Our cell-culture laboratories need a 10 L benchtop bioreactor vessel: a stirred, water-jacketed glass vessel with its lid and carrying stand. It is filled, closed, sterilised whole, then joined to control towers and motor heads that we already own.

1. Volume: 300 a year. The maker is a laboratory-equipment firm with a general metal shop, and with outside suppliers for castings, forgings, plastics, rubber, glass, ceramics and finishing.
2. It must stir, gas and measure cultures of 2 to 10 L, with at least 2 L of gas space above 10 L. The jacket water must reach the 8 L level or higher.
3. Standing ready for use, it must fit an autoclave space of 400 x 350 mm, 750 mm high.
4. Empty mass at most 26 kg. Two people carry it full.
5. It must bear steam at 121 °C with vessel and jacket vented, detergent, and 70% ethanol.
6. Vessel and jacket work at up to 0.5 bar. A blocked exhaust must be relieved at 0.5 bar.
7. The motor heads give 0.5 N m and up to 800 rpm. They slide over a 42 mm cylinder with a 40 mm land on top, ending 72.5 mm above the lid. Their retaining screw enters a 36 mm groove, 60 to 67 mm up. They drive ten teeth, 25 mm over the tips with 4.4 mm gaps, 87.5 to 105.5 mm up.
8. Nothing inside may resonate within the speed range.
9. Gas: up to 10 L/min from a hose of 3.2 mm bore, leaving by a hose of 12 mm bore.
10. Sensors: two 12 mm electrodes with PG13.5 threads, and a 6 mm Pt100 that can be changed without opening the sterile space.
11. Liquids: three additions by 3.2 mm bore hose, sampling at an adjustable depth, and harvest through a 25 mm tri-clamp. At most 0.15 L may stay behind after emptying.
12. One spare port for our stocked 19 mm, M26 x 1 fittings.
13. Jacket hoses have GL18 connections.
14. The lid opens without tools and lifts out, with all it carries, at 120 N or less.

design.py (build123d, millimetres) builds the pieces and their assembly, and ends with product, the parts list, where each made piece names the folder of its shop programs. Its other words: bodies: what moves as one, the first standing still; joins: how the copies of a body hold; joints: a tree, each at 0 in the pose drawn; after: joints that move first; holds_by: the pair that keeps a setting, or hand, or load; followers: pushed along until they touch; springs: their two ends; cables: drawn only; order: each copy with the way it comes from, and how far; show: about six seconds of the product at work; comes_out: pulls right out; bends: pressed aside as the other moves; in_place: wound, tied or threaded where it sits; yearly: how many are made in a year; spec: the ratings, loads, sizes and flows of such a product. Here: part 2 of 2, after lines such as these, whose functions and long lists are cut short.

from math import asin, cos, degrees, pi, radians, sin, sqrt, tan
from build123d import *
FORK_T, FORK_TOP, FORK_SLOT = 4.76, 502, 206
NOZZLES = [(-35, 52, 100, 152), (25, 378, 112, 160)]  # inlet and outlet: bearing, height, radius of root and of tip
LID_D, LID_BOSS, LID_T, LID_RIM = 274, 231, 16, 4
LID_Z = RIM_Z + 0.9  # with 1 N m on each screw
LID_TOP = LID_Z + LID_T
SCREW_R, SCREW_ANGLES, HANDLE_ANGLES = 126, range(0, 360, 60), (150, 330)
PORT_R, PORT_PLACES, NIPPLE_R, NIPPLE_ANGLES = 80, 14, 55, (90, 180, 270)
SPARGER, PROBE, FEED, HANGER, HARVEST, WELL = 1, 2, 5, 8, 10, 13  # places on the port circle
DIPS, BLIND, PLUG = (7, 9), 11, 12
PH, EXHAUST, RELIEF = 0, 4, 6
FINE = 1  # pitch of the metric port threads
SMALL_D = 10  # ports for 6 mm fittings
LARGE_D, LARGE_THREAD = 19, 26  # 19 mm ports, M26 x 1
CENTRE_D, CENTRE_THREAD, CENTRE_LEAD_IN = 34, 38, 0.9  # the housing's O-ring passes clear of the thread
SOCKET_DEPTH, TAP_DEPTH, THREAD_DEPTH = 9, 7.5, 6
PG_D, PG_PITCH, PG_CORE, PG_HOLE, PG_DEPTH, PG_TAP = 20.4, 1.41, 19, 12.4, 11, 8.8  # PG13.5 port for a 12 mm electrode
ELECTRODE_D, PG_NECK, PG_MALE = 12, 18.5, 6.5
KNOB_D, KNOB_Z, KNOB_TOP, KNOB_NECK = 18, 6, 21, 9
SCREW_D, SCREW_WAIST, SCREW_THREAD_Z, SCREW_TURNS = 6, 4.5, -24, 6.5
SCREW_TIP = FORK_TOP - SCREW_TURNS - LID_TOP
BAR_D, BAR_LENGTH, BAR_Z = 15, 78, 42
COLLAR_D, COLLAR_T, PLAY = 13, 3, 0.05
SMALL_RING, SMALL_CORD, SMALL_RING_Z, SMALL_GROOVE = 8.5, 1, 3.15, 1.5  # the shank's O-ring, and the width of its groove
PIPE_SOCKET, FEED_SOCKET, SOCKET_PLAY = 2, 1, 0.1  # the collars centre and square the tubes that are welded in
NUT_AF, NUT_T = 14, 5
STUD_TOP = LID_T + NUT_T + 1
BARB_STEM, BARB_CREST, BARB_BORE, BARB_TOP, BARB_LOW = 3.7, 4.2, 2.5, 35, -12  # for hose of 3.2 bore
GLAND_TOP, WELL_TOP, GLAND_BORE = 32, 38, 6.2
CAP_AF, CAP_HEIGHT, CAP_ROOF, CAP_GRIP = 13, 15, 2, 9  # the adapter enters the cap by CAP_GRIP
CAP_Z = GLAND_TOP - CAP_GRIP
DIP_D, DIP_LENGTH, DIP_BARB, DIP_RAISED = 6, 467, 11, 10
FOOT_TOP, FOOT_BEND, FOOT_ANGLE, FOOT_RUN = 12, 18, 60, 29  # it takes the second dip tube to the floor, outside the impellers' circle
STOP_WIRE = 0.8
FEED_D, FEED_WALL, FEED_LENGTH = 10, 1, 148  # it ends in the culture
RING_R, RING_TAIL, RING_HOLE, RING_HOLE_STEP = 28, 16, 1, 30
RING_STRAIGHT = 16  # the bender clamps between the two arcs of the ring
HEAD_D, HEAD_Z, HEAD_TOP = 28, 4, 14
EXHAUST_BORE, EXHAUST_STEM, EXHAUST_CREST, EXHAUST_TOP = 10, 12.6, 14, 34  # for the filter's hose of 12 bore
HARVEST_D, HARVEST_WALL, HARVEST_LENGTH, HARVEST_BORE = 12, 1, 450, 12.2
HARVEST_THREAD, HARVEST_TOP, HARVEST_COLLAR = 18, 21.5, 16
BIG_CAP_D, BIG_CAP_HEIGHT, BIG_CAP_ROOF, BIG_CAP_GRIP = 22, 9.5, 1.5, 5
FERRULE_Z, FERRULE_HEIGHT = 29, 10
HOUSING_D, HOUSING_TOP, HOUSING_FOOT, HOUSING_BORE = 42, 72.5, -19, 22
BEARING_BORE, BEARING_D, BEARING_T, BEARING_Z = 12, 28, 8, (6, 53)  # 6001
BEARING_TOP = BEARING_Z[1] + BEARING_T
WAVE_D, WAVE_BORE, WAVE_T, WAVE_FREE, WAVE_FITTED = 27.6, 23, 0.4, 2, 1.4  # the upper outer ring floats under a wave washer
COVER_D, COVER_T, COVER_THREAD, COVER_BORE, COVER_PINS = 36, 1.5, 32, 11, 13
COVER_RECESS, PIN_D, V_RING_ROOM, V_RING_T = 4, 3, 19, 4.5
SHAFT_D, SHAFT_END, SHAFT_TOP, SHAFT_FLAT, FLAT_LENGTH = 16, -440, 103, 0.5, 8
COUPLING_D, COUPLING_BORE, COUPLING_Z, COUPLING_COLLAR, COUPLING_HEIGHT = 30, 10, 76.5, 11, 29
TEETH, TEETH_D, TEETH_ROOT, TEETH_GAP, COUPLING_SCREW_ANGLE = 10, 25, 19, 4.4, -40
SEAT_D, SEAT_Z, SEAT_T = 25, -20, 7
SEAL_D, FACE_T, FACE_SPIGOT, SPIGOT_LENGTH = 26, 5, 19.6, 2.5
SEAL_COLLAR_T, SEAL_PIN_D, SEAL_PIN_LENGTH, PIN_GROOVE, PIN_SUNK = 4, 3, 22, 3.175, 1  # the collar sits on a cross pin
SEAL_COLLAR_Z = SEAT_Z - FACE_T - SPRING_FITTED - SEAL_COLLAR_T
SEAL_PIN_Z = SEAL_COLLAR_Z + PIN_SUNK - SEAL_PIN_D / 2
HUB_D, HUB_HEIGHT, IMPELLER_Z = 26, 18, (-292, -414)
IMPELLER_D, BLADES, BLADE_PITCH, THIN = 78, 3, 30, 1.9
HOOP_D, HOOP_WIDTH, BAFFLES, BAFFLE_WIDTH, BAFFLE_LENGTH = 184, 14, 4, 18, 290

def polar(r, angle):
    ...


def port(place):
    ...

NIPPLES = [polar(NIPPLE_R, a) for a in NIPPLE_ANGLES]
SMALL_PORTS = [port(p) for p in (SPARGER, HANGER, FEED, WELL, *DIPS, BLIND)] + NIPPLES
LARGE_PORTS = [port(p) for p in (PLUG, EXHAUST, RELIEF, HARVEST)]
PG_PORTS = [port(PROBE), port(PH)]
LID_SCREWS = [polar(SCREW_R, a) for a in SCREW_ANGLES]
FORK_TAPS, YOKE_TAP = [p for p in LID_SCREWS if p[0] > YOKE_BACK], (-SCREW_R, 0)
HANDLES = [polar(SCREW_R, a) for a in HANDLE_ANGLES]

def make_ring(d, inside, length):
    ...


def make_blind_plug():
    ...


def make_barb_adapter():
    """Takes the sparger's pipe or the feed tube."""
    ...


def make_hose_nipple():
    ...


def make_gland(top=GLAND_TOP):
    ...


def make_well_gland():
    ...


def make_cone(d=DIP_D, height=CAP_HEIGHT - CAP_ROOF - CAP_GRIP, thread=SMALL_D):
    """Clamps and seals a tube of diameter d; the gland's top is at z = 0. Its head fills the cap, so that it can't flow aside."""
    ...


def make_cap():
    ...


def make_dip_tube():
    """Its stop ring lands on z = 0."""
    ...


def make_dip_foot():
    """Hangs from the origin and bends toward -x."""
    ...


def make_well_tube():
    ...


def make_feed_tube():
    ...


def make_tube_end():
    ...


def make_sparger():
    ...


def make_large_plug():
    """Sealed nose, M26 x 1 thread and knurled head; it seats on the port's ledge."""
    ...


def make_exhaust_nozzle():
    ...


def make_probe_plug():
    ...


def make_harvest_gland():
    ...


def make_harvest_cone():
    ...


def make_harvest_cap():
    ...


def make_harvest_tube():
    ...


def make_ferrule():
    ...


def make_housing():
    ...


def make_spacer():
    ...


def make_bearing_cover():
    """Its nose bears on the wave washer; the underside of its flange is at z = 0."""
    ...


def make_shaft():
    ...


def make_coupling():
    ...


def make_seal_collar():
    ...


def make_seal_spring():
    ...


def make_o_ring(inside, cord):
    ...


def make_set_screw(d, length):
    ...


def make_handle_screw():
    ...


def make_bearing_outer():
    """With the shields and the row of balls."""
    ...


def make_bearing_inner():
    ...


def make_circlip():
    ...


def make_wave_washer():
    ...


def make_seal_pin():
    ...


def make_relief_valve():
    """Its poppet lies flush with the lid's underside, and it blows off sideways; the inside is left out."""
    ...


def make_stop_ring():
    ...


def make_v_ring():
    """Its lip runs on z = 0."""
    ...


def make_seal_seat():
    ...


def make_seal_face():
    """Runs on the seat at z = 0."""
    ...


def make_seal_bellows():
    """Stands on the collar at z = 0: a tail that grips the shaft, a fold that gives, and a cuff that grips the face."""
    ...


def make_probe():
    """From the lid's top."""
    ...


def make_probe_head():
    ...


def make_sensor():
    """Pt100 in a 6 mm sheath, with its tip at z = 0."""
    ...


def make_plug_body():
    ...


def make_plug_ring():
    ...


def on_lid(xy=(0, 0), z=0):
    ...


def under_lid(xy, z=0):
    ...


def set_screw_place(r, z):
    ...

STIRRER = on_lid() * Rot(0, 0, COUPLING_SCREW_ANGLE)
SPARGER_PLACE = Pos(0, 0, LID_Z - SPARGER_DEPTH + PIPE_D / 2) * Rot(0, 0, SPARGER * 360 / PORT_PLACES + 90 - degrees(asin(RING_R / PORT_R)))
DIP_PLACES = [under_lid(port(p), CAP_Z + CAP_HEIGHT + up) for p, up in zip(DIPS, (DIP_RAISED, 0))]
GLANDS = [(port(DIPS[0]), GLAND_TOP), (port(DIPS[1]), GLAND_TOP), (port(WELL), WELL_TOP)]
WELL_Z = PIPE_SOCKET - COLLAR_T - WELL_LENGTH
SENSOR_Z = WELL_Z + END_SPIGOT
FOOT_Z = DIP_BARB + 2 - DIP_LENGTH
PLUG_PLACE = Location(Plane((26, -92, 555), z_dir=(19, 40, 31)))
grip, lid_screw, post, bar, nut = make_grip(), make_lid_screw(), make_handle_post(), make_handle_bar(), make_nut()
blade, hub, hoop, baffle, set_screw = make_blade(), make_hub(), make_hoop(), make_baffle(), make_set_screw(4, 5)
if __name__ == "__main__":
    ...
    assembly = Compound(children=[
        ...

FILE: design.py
        *[on_lid(p) * lid_screw for p in LID_SCREWS],  # Lid screw
        *[on_lid(p) * post for p in HANDLES],  # Handle post
        *[on_lid(p, BAR_Z) * Rot(0, 0, a + 90) * Rot(0, 90, 0) * bar for p, a in zip(HANDLES, HANDLE_ANGLES)],  # Handle bar
        *[on_lid(p, -LID_RIM - 1) * make_ring(10, 5.3, 1) for p in HANDLES],  # Handle washer
        *[on_lid(p, -LID_RIM - 1) * Rot(180, 0, 0) * make_handle_screw() for p in HANDLES],  # Handle screw
        *[under_lid(p, SMALL_RING_Z) * make_o_ring(SMALL_RING, SMALL_CORD) for p in SMALL_PORTS],  # Small O-ring
        *[on_lid(p) * nut for p in SMALL_PORTS],  # Port nut
        under_lid(port(BLIND)) * make_blind_plug(),  # Blind plug-1
        *[under_lid(p) * make_hose_nipple() for p in NIPPLES],  # Hose nipple
        *[under_lid(port(p)) * make_barb_adapter() for p in (SPARGER, FEED)],  # Barb adapter
        SPARGER_PLACE * make_sparger(),  # Sparger-1
        SPARGER_PLACE * Pos(RING_TAIL, -RING_R - RING_STRAIGHT / 2) * Rot(0, -90, 0) * make_tube_end(),  # Tube end-1
        under_lid(port(FEED), FEED_SOCKET - COLLAR_T - FEED_LENGTH) * make_feed_tube(),  # Feed tube-1
        *[under_lid(port(p)) * make_gland() for p in DIPS],  # Gland
        under_lid(port(WELL)) * make_well_gland(),  # Well gland-1
        under_lid(port(WELL), WELL_Z) * make_well_tube(),  # Well tube-1
        under_lid(port(WELL), WELL_Z) * make_tube_end(),  # Tube end-2
        *[under_lid(p, top) * make_cone() for p, top in GLANDS],  # Cone
        *[under_lid(p, top - CAP_GRIP) * make_cap() for p, top in GLANDS],  # Cap
        *[place * make_dip_tube() for place in DIP_PLACES],  # Dip tube
        DIP_PLACES[1] * Pos(0, 0, FOOT_Z) * Rot(0, 0, DIPS[1] * 360 / PORT_PLACES) * make_dip_foot(),  # Dip foot-1
        *[place * Pos(0, 0, STOP_WIRE / 2) * make_stop_ring() for place in DIP_PLACES],  # Stop ring
        under_lid(port(WELL), SENSOR_Z) * make_sensor(),  # Temperature sensor-1
        Pos(76, -37, 636) * make_ring(13, 10.6, 6),  # Cable tie-1
        PLUG_PLACE * make_plug_body(),  # Sensor plug-1
        PLUG_PLACE * make_plug_ring(),  # Sensor plug ring-1
        on_lid(port(PLUG)) * make_large_plug(),  # Large plug-1
        on_lid(port(EXHAUST)) * make_exhaust_nozzle(),  # Exhaust nozzle-1
        on_lid(port(RELIEF)) * make_relief_valve(),  # Relief valve-1
        *[on_lid(p, -12.75) * make_o_ring(15.6, 1.78) for p in LARGE_PORTS],  # Large O-ring
        on_lid(port(HARVEST)) * make_harvest_gland(),  # Harvest gland-1
        on_lid(port(HARVEST), HARVEST_TOP) * make_harvest_cone(),  # Harvest cone-1
        on_lid(port(HARVEST), HARVEST_TOP - BIG_CAP_GRIP) * make_harvest_cap(),  # Harvest cap-1
        on_lid(port(HARVEST), FERRULE_Z - HARVEST_LENGTH) * make_harvest_tube(),  # Harvest tube-1
        on_lid(port(HARVEST), FERRULE_Z) * make_ferrule(),  # Ferrule-1
        on_lid(port(PROBE)) * make_probe(),  # Oxygen probe-1
        on_lid(port(PROBE), 23) * make_probe_head(),  # Probe head-1
        on_lid(port(PH)) * make_probe_plug(),  # Probe plug-1
        *[on_lid(p, 1 - PG_DEPTH) * make_o_ring(ELECTRODE_D, 2.5) for p in PG_PORTS],  # Probe O-ring
        on_lid() * make_housing(),  # Housing-1
        on_lid(z=-12.5) * make_o_ring(29.82, 2.62),  # Housing O-ring-1
        *[on_lid(z=z) * make_bearing_outer() for z in BEARING_Z],  # Bearing outer
        *[on_lid(z=z) * make_bearing_inner() for z in BEARING_Z],  # Bearing inner
        on_lid(z=BEARING_Z[0] + BEARING_T) * make_spacer(),  # Spacer-1
        on_lid(z=BEARING_TOP) * make_circlip(),  # Circlip-1
        on_lid(z=BEARING_TOP + (WAVE_FITTED - WAVE_FREE) / 2) * make_wave_washer(),  # Wave washer-1
        on_lid(z=HOUSING_TOP) * make_bearing_cover(),  # Bearing cover-1
        on_lid(z=HOUSING_TOP + COVER_T - V_RING_T) * make_v_ring(),  # V-ring-1
        STIRRER * make_shaft(),  # Shaft-1
        STIRRER * Pos(0, 0, COUPLING_Z) * make_coupling(),  # Coupling-1
        STIRRER * set_screw_place(COUPLING_BORE / 2 - SHAFT_FLAT + 8, COUPLING_Z + COUPLING_COLLAR / 2) * make_set_screw(5, 8),  # Coupling screw-1
        on_lid(z=SEAT_Z) * make_seal_seat(),  # Seal seat-1
        on_lid(z=SEAT_Z + 4) * make_o_ring(22.3, 1.5),  # Seat O-ring-1
        on_lid(z=SEAT_Z) * make_seal_face(),  # Seal face-1
        on_lid(z=SEAL_COLLAR_Z + SEAL_COLLAR_T) * make_seal_bellows(),  # Seal bellows-1
        on_lid(z=SEAL_COLLAR_Z + SEAL_COLLAR_T) * make_seal_spring(),  # Seal spring-1
        STIRRER * Pos(0, 0, SEAL_COLLAR_Z) * make_seal_collar(),  # Seal collar-1
        STIRRER * set_screw_place(-SEAL_PIN_LENGTH / 2, SEAL_PIN_Z) * make_seal_pin(),  # Seal pin-1
        *[STIRRER * Pos(0, 0, z) * hub for z in IMPELLER_Z],  # Hub
        *[STIRRER * Pos(0, 0, z) * Rot(0, 0, (k + 0.5) * 360 / BLADES) * Rot(-BLADE_PITCH, 0, 0) * blade for z in IMPELLER_Z for k in range(BLADES)],  # Blade
        *[STIRRER * set_screw_place((SHAFT_D - PLAY) / 2 + 5, z) * set_screw for z in IMPELLER_Z],  # Set screw
    ])


def copies(name, count):
    return [f"{name}-{k + 1}" for k in range(count)]


def thread(male, d, z0, z1, pitch=FINE, at=(0, 0)):
    return {"male": male, "d": d, "pitch": pitch, "from": [*at, z0], "to": [*at, z1]}


def made(name, material, finish="stainless steel", *threads):
    piece = {"folder": name.lower().replace(" ", "_"), "material": material, "finish": finish}
    return {name: piece | ({"threads": list(threads)} if threads else {})}


def o_ring(name, size):
    return {name: {"bought": f"ORING {size}", "material": "rubber EPDM", "finish": "black rubber"}}


def stainless(name, bought, **more):
    return {name: {"bought": bought, "material": WET, "finish": "stainless steel", **more}}


def put(*names, way=(0, 0, 1), travel=40, **more):
    return {"put": list(names), "from": list(way), "travel": travel, **more}


def group(name, *steps):
    return {"group": name, "steps": [{"put": [steps[0]]}, *steps[1:]]}


def screw_joint(name, xy, turns, pitch=FINE, **more):
    return {"name": name, "type": "screw", "on": "lid", "moves": name, "at": [*xy, LID_TOP], "axis": UP, "pitch": pitch, "range": [0, 360 * turns],
            "comes_out": True, **more}


def tube_joint(name, xy, down, up, cone, tube):
    return {"name": name, "type": "slide", "on": "lid", "moves": name, "at": [*xy, LID_TOP], "axis": UP, "range": [-down, up],
            "after": {f"{name} cap": 180}, "comes_out": True, "holds_by": [cone, tube]}


def impeller_joint(name, screw, low, high):
    return {"name": name, "type": "slide", "on": "stirrer", "moves": name, "at": [0, 0, LID_TOP], "axis": UP, "range": [low, high],
            "comes_out": True, "holds_by": [screw, "Shaft-1"]}


def act(name, joint, grip, at, hold, by, *curve, source="worked"):
    return {"act": name, "joint": joint, "from": curve[0][0], "to": curve[-1][0], "grip": grip, "at": list(at), "hold": hold, "by": by,
            "curve": curve, "source": source}


def cable(*points):
    ways = [Vector(b) - Vector(a) for a, b in zip([points[0], *points], [*points[1:], points[-1]])]
    return [["sensor", list(p), list(way.normalized())] for p, way in zip(points, ways)]


DRY, WET = "stainless steel 304", "stainless steel 316"  # what is wetted is 316L (1.4435)
HARD, SPRINGY = "stainless steel 420", "stainless spring steel 301"
STEEL, BRIGHT = "stainless steel", "polished stainless steel"
UP, DOWN = [0, 0, 1], [0, 0, -1]
SCREWS = [f"screw {k + 1}" for k in range(len(LID_SCREWS))]
ADAPTERS = ["Barb adapter-1", "Hanger stud-1", "Barb adapter-2", "Well gland-1", *copies("Gland", 2), "Blind plug-1", *copies("Hose nipple", 3)]
LARGE_FITTINGS = ["Large plug-1", "Exhaust nozzle-1", "Relief valve-1", "Harvest gland-1"]
UPRIGHTS = ["Near plate-1", "Far plate-1", "Rear plate-1"]
OUTWARD = [*polar(1, COUPLING_SCREW_ANGLE), 0]
PROBE_UNIT, PLUG_UNIT = "dissolved oxygen probe 12 x 425, PG13.5, autoclavable", "M12 cable plug, 4 pins, of the temperature sensor"
SEAL_UNIT = "rotary head of a bellows seal for a 16 mm shaft, lapped carbon and EPDM"
IMPELLER_GAP = IMPELLER_Z[0] - IMPELLER_Z[1] - 37.3  # until their blades meet
PG_THREAD = thread(True, PG_D, -PG_MALE, 0, PG_PITCH)
DIP_TRAVEL = -CAP_Z - CAP_HEIGHT - FOOT_Z + FOOT_TOP - COLLAR_T + 1.5  # until the foot's bend meets the gland
LARGE_MALE = thread(True, LARGE_THREAD, -THREAD_DEPTH, HEAD_Z - 2)
LID_THREADS = ([thread(False, CENTRE_THREAD, -TAP_DEPTH, 0)] + [thread(False, PG_D, -PG_TAP, 0, PG_PITCH, p) for p in PG_PORTS]
               + [thread(False, LARGE_THREAD, -TAP_DEPTH, 0, at=p) for p in LARGE_PORTS] + [thread(False, SCREW_D, -LID_RIM, 0, at=p) for p in LID_SCREWS])

product = {
    "name": "Jacketed glass bioreactor vessel, 10 L",
    "yearly": 300,
    "pieces": {
        **made("Foot ring", DRY), **made("Near plate", DRY), **made("Far plate", DRY), **made("Rear plate", DRY),
        **made("Fork", DRY, STEEL, *[thread(False, SCREW_D, 0, FORK_T, at=p) for p in FORK_TAPS]),
        **made("Yoke", DRY, STEEL, thread(False, SCREW_D, -FORK_T, 0, at=YOKE_TAP)),
        **made("Grip", "silicone", "#f2a900 rubber"), **made("Cushion", "silicone", "#e6e2d3 rubber"),
        **made("Vessel", "borosilicate glass 3.3", "clear"),
        **made("Hoop", WET, BRIGHT), **made("Baffle", WET, BRIGHT), **made("Hoop lug", WET, BRIGHT), **made("Hanger rod", WET, BRIGHT),
        **made("Hanger stud", WET, STEEL, thread(True, SMALL_D, LID_T - 1, STUD_TOP)),
        **made("Lid", WET, BRIGHT, *LID_THREADS),
        **made("Lid screw", "stainless steel 303", STEEL, thread(True, SCREW_D, SCREW_TIP, SCREW_THREAD_Z)),
        **made("Handle post", DRY), **made("Handle bar", DRY),
        **made("Blind plug", WET, STEEL, thread(True, SMALL_D, LID_T - 1, STUD_TOP)),
        **made("Hose nipple", WET, STEEL, thread(True, SMALL_D, LID_T - 1, STUD_TOP)),
        **made("Barb adapter", WET, STEEL, thread(True, SMALL_D, LID_T - 1, STUD_TOP)),
        **made("Gland", WET, STEEL, thread(True, SMALL_D, LID_T - 1, GLAND_TOP)),
        **made("Well gland", WET, STEEL, thread(True, SMALL_D, LID_T - 1, WELL_TOP)),
        **made("Cap", WET, STEEL, thread(False, SMALL_D, 0, CAP_HEIGHT - CAP_ROOF - 1.5)),
        **made("Cone", "PTFE", "white plastic"), **made("Harvest cone", "PTFE", "white plastic"),
        **made("Sparger", WET, BRIGHT), **made("Tube end", WET), **made("Feed tube", WET, BRIGHT), **made("Well tube", WET, BRIGHT),
        **made("Dip tube", WET, BRIGHT), **made("Dip foot", WET, BRIGHT), **made("Harvest tube", WET, BRIGHT), **made("Ferrule", WET),
        **made("Large plug", WET, STEEL, LARGE_MALE), **made("Exhaust nozzle", WET, STEEL, LARGE_MALE), **made("Probe plug", WET, STEEL, PG_THREAD),
        **made("Harvest gland", WET, STEEL, LARGE_MALE, thread(True, HARVEST_THREAD, HEAD_TOP + 2, HARVEST_TOP)),
        **made("Harvest cap", WET, STEEL, thread(False, HARVEST_THREAD, 0, BIG_CAP_HEIGHT - BIG_CAP_ROOF - 1.5)),
        **made("Housing", WET, BRIGHT, thread(True, CENTRE_THREAD, -THREAD_DEPTH, -1.5), thread(False, COVER_THREAD, HOUSING_TOP - TAP_DEPTH, HOUSING_TOP)),
        **made("Bearing cover", DRY, STEEL, thread(True, COVER_THREAD, -THREAD_DEPTH, -1.5)),
        **made("Spacer", DRY), **made("Shaft", WET, BRIGHT), **made("Coupling", DRY, "blackened steel"),
        **made("Seal collar", WET), **made("Seal spring", WET), **made("Hub", WET, BRIGHT), **made("Blade", WET, BRIGHT),
        **stainless("Yoke screw", "ISO7380 M5x10"), **stainless("Handle screw", "ISO7045 M5x12"), **stainless("Handle washer", "ISO7089 M5"),
        **stainless("Set screw", "ISO4026 M4x5"), **stainless("Coupling screw", "ISO4026 M5x8"), **stainless("Seal pin", "ISO2338 3x22"),
        **stainless("Relief valve", "relief valve M26 x 1, opens at 0.5 bar, autoclavable", grams=85, threads=[LARGE_MALE]),
        **stainless("Wave washer", "wave spring washer for bearing 6001, 27.6 x 23 x 0.4, 2 high, 40 N at 1.4", material=SPRINGY, grams=0.6, flexible=True),
        **stainless("Port nut", "thin hexagon nut M10x1, 14 across flats, A4", grams=3.5, threads=[thread(False, SMALL_D, 0, NUT_T)]),
        **stainless("Circlip", "shaft circlip DIN 471 12 x 1, stainless", material=SPRINGY, grams=0.5, flexible=True),
        **stainless("Stop ring", "wire snap ring DIN 7993 A6, stainless", material=SPRINGY, grams=0.1, flexible=True),
        **stainless("Bearing outer", "BEARING 6001", material=HARD), **stainless("Bearing inner", "BEARING 6001", material=HARD),
        **o_ring("Lid O-ring", "197x4"), **o_ring("Small O-ring", f"{SMALL_RING}x{SMALL_CORD}"), **o_ring("Large O-ring", "15.6x1.78"), **o_ring("Probe O-ring", "12x2.5"),
        **o_ring("Housing O-ring", "29.82x2.62"), **o_ring("Seat O-ring", "22.3x1.5"),
        "V-ring": {"bought": "V-ring seal V-10A", "material": "rubber FKM", "finish": "black rubber", "grams": 0.5},
        "Seal seat": {"bought": "stationary seal ring for a 16 mm shaft, lapped", "material": "silicon carbide", "finish": "dark grey", "grams": 5},
        "Seal face": {"bought": SEAL_UNIT, "material": "carbon graphite", "finish": "black", "grams": 3},
        "Seal bellows": {"bought": SEAL_UNIT, "material": "rubber EPDM", "finish": "black rubber", "grams": 2},
        **stainless("Oxygen probe", PROBE_UNIT, grams=230, threads=[PG_THREAD]),
        "Probe head": {"bought": PROBE_UNIT, "material": "PEEK", "finish": "#5a4420 plastic", "grams": 8},
        **stainless("Temperature sensor", "Pt100 sensor 6 x 480 with cable", grams=70),
        "Sensor plug": {"bought": PLUG_UNIT, "material": "PPSU", "finish": "black plastic", "grams": 9},
        "Cable tie": {"bought": "twist tie", "material": "PP", "finish": "white plastic", "grams": 0.3},
        **stainless("Sensor plug ring", PLUG_UNIT, grams=6),
    },
    "bodies": {
        "stand": ["Foot ring-1"],
        "lid": ["Lid-1", "Lid O-ring-1", *copies("Handle post", 2), *copies("Handle bar", 2), *copies("Handle washer", 2), *copies("Handle screw", 2),
                *ADAPTERS, *copies("Small O-ring", len(ADAPTERS)), *copies("Port nut", len(ADAPTERS)),
                "Sparger-1", *copies("Tube end", 2), "Feed tube-1", "Well tube-1",
                *copies("Hoop", 2), *copies("Baffle", BAFFLES), "Hoop lug-1", "Hanger rod-1", "Probe plug-1", "Probe O-ring-2",
                *copies("Cone", 3), *LARGE_FITTINGS[1:], *copies("Large O-ring", 4)[1:], "Harvest cone-1",
                "Housing-1", "Housing O-ring-1", *copies("Bearing outer", 2), "Wave washer-1", "Bearing cover-1", "Seal seat-1", "Seat O-ring-1"],
        "stirrer": ["Shaft-1", *copies("Bearing inner", 2), "Spacer-1", "Circlip-1", "V-ring-1", "Coupling-1", "Coupling screw-1",
                    "Seal spring-1", "Seal collar-1", "Seal pin-1"],
        "upper impeller": ["Hub-1", *copies("Blade", 6)[:BLADES], "Set screw-1"], "lower impeller": ["Hub-2", *copies("Blade", 6)[BLADES:], "Set screw-2"],
        "seal": ["Seal face-1", "Seal bellows-1"],  # the tail of the bellows stays on the shaft while its fold gives
        **{name: [screw] for name, screw in zip(SCREWS, copies("Lid screw", 6))},
        "dip 1 cap": ["Cap-1"], "dip 1": ["Dip tube-1", "Stop ring-1"], "dip 2 cap": ["Cap-2"], "dip 2": ["Dip tube-2", "Dip foot-1", "Stop ring-2"],
        "harvest cap": ["Harvest cap-1"], "harvest": ["Harvest tube-1", "Ferrule-1"],
        "sensor cap": ["Cap-3"], "sensor": ["Temperature sensor-1", "Sensor plug-1", "Sensor plug ring-1", "Cable tie-1"],
        "plug": ["Large plug-1", "Large O-ring-1"], "probe": ["Oxygen probe-1", "Probe head-1", "Probe O-ring-1"],
    },
    "joins": [  # all welds are TIG
        *[[upright, plate, "weld"] for upright in UPRIGHTS for plate in ("Foot ring-1", "Fork-1")],
        ["Grip-1", "Near plate-1", "clamp"], ["Grip-2", "Far plate-1", "clamp"],
        *[[baffle, hoop, "weld"] for baffle in copies("Baffle", BAFFLES) for hoop in copies("Hoop", 2)],
        ["Baffle-1", "Sparger-1", "weld"], ["Baffle-3", "Hanger rod-1", "weld"], ["Hanger rod-1", "Hanger stud-1", "weld"],
        ["Hoop lug-1", "Feed tube-1", "weld"], ["Hoop lug-1", "Hoop-2", "weld"], ["Dip foot-1", "Dip tube-2", "weld"],
        # the lid screws also clamp flange and cushion on the stand
        ["Cushion-1", "Vessel-1", "press"], ["Cushion-1", "Fork-1", "rests"], ["Cushion-1", "Yoke-1", "rests"],
        *[[bar, post, "weld"] for bar, post in zip(copies("Handle bar", 2), copies("Handle post", 2))],
        ["Sparger-1", "Barb adapter-1", "weld"], ["Tube end-1", "Sparger-1", "weld"], ["Feed tube-1", "Barb adapter-2", "weld"],
        ["Well tube-1", "Well gland-1", "weld"], ["Tube end-2", "Well tube-1", "weld"], ["Ferrule-1", "Harvest tube-1", "weld"],
        *[[ring, "Shaft-1", "press"] for ring in copies("Bearing inner", 2)], ["Seal pin-1", "Shaft-1", "press"],
        *[[blade, f"Hub-{k // BLADES + 1}", "weld"] for k, blade in enumerate(copies("Blade", 6))],
    ],
    "joints": [
        {"name": "lift", "type": "slide", "on": "stand", "moves": "lid", "at": [0, 0, LID_Z], "axis": UP, "range": [0, 460],
         "after": {name: 360 * SCREW_TURNS for name in SCREWS}, "comes_out": True, "holds_by": "hand"},
        {"name": "stir", "type": "hinge", "on": "lid", "moves": "stirrer", "at": [0, 0, LID_TOP], "axis": UP},
        {"name": "seal", "type": "slide", "on": "stirrer", "moves": "seal", "at": [0, 0, LID_TOP + SEAT_Z], "axis": UP, "range": [-1, 0]},
        # with its set screw slack an impeller also turns on the shaft; only its height is given
        impeller_joint("upper impeller", "Set screw-1", -IMPELLER_GAP, SEAL_PIN_Z - SEAL_PIN_D / 2 - IMPELLER_Z[0] - HUB_HEIGHT / 2),
        impeller_joint("lower impeller", "Set screw-2", SHAFT_END - IMPELLER_Z[1] + HUB_HEIGHT / 2, IMPELLER_GAP),
        # the lid screws work in the stand's threads; once undone they ride up with the lid
        *[screw_joint(name, p, SCREW_TURNS, on="stand") for name, p in zip(SCREWS, LID_SCREWS)],
        screw_joint("plug", port(PLUG), 7), screw_joint("probe", port(PROBE), 5, PG_PITCH),
        screw_joint("dip 1 cap", port(DIPS[0]), CAP_GRIP), tube_joint("dip 1", port(DIPS[0]), DIP_RAISED - 0.5, 450, "Cone-1", "Dip tube-1"),
        screw_joint("dip 2 cap", port(DIPS[1]), CAP_GRIP), tube_joint("dip 2", port(DIPS[1]), 0, DIP_TRAVEL, "Cone-2", "Dip tube-2") | {"comes_out": False},
        screw_joint("sensor cap", port(WELL), CAP_GRIP), tube_joint("sensor", port(WELL), 0, 465, "Cone-3", "Temperature sensor-1"),
        screw_joint("harvest cap", port(HARVEST), 5), tube_joint("harvest", port(HARVEST), 6.5, 450, "Harvest cone-1", "Harvest tube-1"),
    ],
    "springs": [{"copy": "Seal spring-1", "from": ["stirrer", [0, 0, LID_TOP + SEAL_COLLAR_Z + SEAL_COLLAR_T]],
                 "to": ["seal", [0, 0, LID_TOP + SEAT_Z - FACE_T]]}],
    "bends": [["Seal bellows-1", "Seal collar-1"]],
    "followers": [{"joint": "seal", "between": ["Seal face-1", "Seal seat-1"], "toward": 1}],
    "cables": [{"d": 2.6, "finish": "white plastic", "through": cable(
        (*port(WELL), LID_Z + SENSOR_Z + 508), (75, -36, 639), (71, -36, 676), (78, -36, 694), (84, -36, 680), (78, -38, 639), (60, -40, 622), (40, -41, 607),
        (28, -42, 593), (38, -43, 585), (58, -43, 586), (73, -42, 597), (76, -40, 639), (88, -38, 670), (103, -36, 679), (114, -34, 672), (108, -33, 656),
        (79, -33, 637), (62, -32, 603), (72, -43, 578), (91, -43, 561), (96, -38, 574), (86, -36, 604), (77, -37, 642), (72, -40, 636), (65, -44, 613),
        tuple((PLUG_PLACE * Pos(0, 0, 52)).position))},
               {"d": 1.5, "finish": "white plastic", "through": cable((80, -42, 637), (83, -44, 628), (92, -44, 628), (115, -44, 611))}],  # the tie's loose end
    "order": [
        {"put": ["Foot ring-1"]}, put(*UPRIGHTS), put("Fork-1"),
        {"put": ["Grip-1"], "path": [[0, 0, -8], [0, -20, 0]]}, {"put": ["Grip-2"], "path": [[0, 0, -8], [0, 20, 0]]},
        group("glass", "Vessel-1", put("Cushion-1")), put("@glass", way=(-1, 0, 0), travel=330),
        put("Yoke-1", way=(-1, 0, 0), travel=80), put(*copies("Yoke screw", 2), way=DOWN, travel=15),
        *[group(f"handle {k}", f"Handle post-{k}", put(f"Handle bar-{k}", travel=10)) for k in (1, 2)],
        *[group(f"impeller {k + 1}", f"Hub-{k + 1}", *[put(f"Blade-{BLADES * k + n + 1}", way=(*polar(1, COUPLING_SCREW_ANGLE + (n + 0.5) * 360 / BLADES), 0))
                                                      for n in range(BLADES)]) for k in (0, 1)],
        group("sparger", "Sparger-1", put("Tube end-1", way=(SPARGER_PLACE * Pos(1, 0)).position - SPARGER_PLACE.position, travel=4)),
        group("feed", "Feed tube-1", put("Hoop lug-1", way=(*port(FEED), 0), travel=10)),
        group("cage", "Hoop-1", put(*copies("Baffle", BAFFLES), travel=20), put("Hoop-2", travel=20), put("@sparger", way=DOWN, travel=430),
              put("Hanger rod-1", travel=50), put("@feed"), put(*ADAPTERS[:3]), put(*copies("Small O-ring", 3))),
        group("fitting 4", "Well tube-1", put("Tube end-2", way=DOWN), put("Well gland-1"), put("Small O-ring-4")),
        *[group(f"fitting {k + 1}", ADAPTERS[k], put(f"Small O-ring-{k + 1}")) for k in range(4, len(ADAPTERS))],
        *[group(f"large {k + 1}", name, put(f"Large O-ring-{k + 1}", way=DOWN, travel=10)) for k, name in enumerate(LARGE_FITTINGS)],
        group("dip 1", "Dip tube-1", put("Stop ring-1", travel=20)), group("dip 2", "Dip tube-2", put("Dip foot-1", way=DOWN)),
        group("harvest", "Harvest tube-1", put("Ferrule-1")),
        group("spindle", "Shaft-1", put("Bearing inner-1", "Bearing outer-1", travel=110), put("Spacer-1", travel=110),
              put("Bearing inner-2", "Bearing outer-2", travel=60), put("Circlip-1", travel=50)),
        group("seat", "Seal seat-1", put("Seat O-ring-1", travel=10)),
        group("drive", "Housing-1", put("Housing O-ring-1", way=DOWN, travel=15), put("@seat", way=DOWN, travel=15), put("@spindle", travel=530),
              put("Wave washer-1", travel=50), put("Bearing cover-1", travel=50), put("V-ring-1"),
              put("Coupling-1"), put("Coupling screw-1", way=OUTWARD, travel=15),
              put("Seal face-1", "Seal bellows-1", way=DOWN, travel=430), put("Seal spring-1", way=DOWN, travel=430), put("Seal collar-1", way=DOWN, travel=430),
              put("Seal pin-1", way=OUTWARD, travel=25)),
        group("head", "Lid-1", put("Lid O-ring-1", way=DOWN, travel=10), put("@handle 1"), put("@handle 2"), put(*copies("Handle washer", 2), way=DOWN),
              put(*copies("Handle screw", 2), way=DOWN), put("@drive", travel=450),
              put("@impeller 1", way=DOWN, travel=180), put("Set screw-1", way=OUTWARD), put("@impeller 2", way=DOWN, travel=60), put("Set screw-2", way=OUTWARD),
              *[s for k in range(4, len(ADAPTERS) + 1) for s in (put(f"@fitting {k}", way=DOWN, travel=45), put(f"Port nut-{k}", travel=25))],
              put("@cage", way=DOWN, travel=470), put(*copies("Port nut", 3), travel=25), put("@dip 2", way=DOWN, travel=520),
              put(*copies("Cone", 3), travel=25), put(*copies("Cap", 3), travel=30), put("Stop ring-2", travel=20), put("@dip 1", travel=490),
              *[put(f"@large {k}", travel=25) for k in (1, 2, 3, 4)],
              put("Harvest cone-1", travel=10), put("Harvest cap-1", travel=15), put("@harvest", travel=460)),
        put("@head", travel=460), put(*copies("Lid screw", 6), travel=45),
        group("probe", "Oxygen probe-1", put("Probe head-1"), put("Probe O-ring-1", way=DOWN, travel=440)), put("@probe", travel=450),
        group("probe plug", "Probe plug-1", put("Probe O-ring-2", way=DOWN, travel=10)), put("@probe plug", travel=25),
        put("Temperature sensor-1", travel=470), put("Sensor plug-1", "Sensor plug ring-1", way=(0, -1, 0), travel=80),
        {"put": ["Cable tie-1"], "in_place": "tied"},
    ],
    "show": [{"move": {"stir": 2160}, "seconds": 6, "steady": True}],
    "spec": {
        "size": [310, 274, None], "grams": 23000, "rpm": 800, "bar": 0.5, "range_c": [4, 121], "meets": ["water", "ethanol", "autoclave"],
        "mates": [["Vessel-1", "GL18 neck"], ["Lid-1", "PG13.5 port"], ["Lid-1", "electrode 12 hole"], ["Ferrule-1", "tri-clamp 25"]],

        "wetted": ["Vessel-1", "Lid-1", "Lid O-ring-1", "Small O-ring-1", "Shaft-1", "Hub-1", "Blade-1", "Hoop-1", "Baffle-1", "Sparger-1", "Dip tube-1",
                   "Well tube-1", "Harvest tube-1", "Cone-1", "Large plug-1", "Housing-1", "Seal spring-1", "Seal collar-1", "Seal face-1", "Seal seat-1",
                   "Seal bellows-1", "Seal pin-1", "Dip foot-1", "Hoop lug-1", "Exhaust nozzle-1", "Relief valve-1", "Probe plug-1",
                   "Large O-ring-1", "Set screw-1", "Hanger rod-1", "Feed tube-1", "Hose nipple-1", "Oxygen probe-1"],
        "loads": [{"on": "Vessel-1", "newtons": 160, "way": DOWN}, {"in": "Vessel-1", "bar": 0.5}, {"joint": "stir", "newton_metres": 0.5}],
        "flows": [{"of": "water", "bar": 0.5, "bore": 8, **{end: [*polar(tip - 2, a), z] for end, (a, z, _, tip) in zip(("in", "out"), NOZZLES)}},
                  {"of": "air", "bar": 0.5, "bore": RING_HOLE, "in": [*port(SPARGER), LID_Z + BARB_TOP - 1],
                   "out": [*port(EXHAUST), LID_TOP + EXHAUST_TOP - 1]}],
        "acts": [
            act("undo a lid screw", "screw 1", "Lid screw-1", (SCREW_R, -KNOB_D / 2, LID_TOP + 14), "Near plate-1",
                [["Lid screw-1", "Fork-1"], ["Lid O-ring-1", "Vessel-1"]], (0, 1000), (120, 550), (480, 20), (360 * SCREW_TURNS, 10)),
            act("lift", "lift", "Handle bar-2", (*HANDLES[1], LID_TOP + BAR_Z), "Near plate-1", [], (0, 93), (460, 93)),
            act("turn the stirrer to check it", "stir", "Coupling-1", (0, -TEETH_D / 2, LID_TOP + COUPLING_Z + 20), "Housing-1",
                [["Seal face-1", "Seal seat-1"], "Seal spring-1", ["V-ring-1", "Bearing cover-1"]], (0, 70), (10, 50), (360, 50)),
            *[act("fitting nut", f"dip {k} cap", f"Cap-{k}", (port(p)[0], port(p)[1] - CAP_AF / 2, LID_Z + CAP_Z + 8), "Lid-1",
                  [[f"Cap-{k}", f"Cone-{k}"]], (0, 400), (60, 100), (180, 10), (360 * CAP_GRIP, 5)) for k, p in enumerate(DIPS, 1)],
            act("draw up a dip tube", "dip 1", "Dip tube-1", (*port(DIPS[0]), LID_Z + CAP_Z + CAP_HEIGHT + DIP_RAISED - 4), "Lid-1",
                [["Cone-1", "Dip tube-1"]], (0, 6), (2, 5), (100, 5)),
            act("undo the harvest cap", "harvest cap", "Harvest cap-1", (port(HARVEST)[0], port(HARVEST)[1] - BIG_CAP_D / 2, LID_TOP + HARVEST_TOP), "Lid-1",
                [["Harvest cap-1", "Harvest cone-1"]], (0, 700), (60, 180), (180, 20), (1800, 10)),
            act("draw up the harvest tube", "harvest", "Ferrule-1", (*port(HARVEST), LID_TOP + FERRULE_Z + 8), "Lid-1",
                [["Harvest cone-1", "Harvest tube-1"]], (0, 5), (2, 4), (100, 4)),
            act("unscrew a large plug", "plug", "Large plug-1", (port(PLUG)[0], port(PLUG)[1] - HEAD_D / 2, LID_TOP + 9), "Lid-1",
                [["Large O-ring-1", "Lid-1"]], (0, 1000), (20, 200), (1400, 180), (1800, 20), (2520, 10)),
            act("unscrew the probe", "probe", "Oxygen probe-1", (*port(PROBE), LID_TOP + 16), "Lid-1",
                [["Probe O-ring-1", "Lid-1"]], (0, 1000), (60, 300), (130, 20), (1800, 10)),
            act("draw out the temperature sensor", "sensor", "Temperature sensor-1", (*port(WELL), LID_TOP + 45), "Lid-1",
                [["Cone-3", "Temperature sensor-1"]], (0, 6), (2, 5), (455, 5), (465, 1)),
            {"act": "hose on barb", "mate": "silicone hose 3.2 bore", "grip": "Barb adapter-1", "at": [*port(SPARGER), LID_Z + BARB_TOP], "hold": "Lid-1",
             "by": ["stretch of the hose"], "curve": [[0, 0], [4, 20], [12, 25]], "source": "usual"},
        ],
    },
}
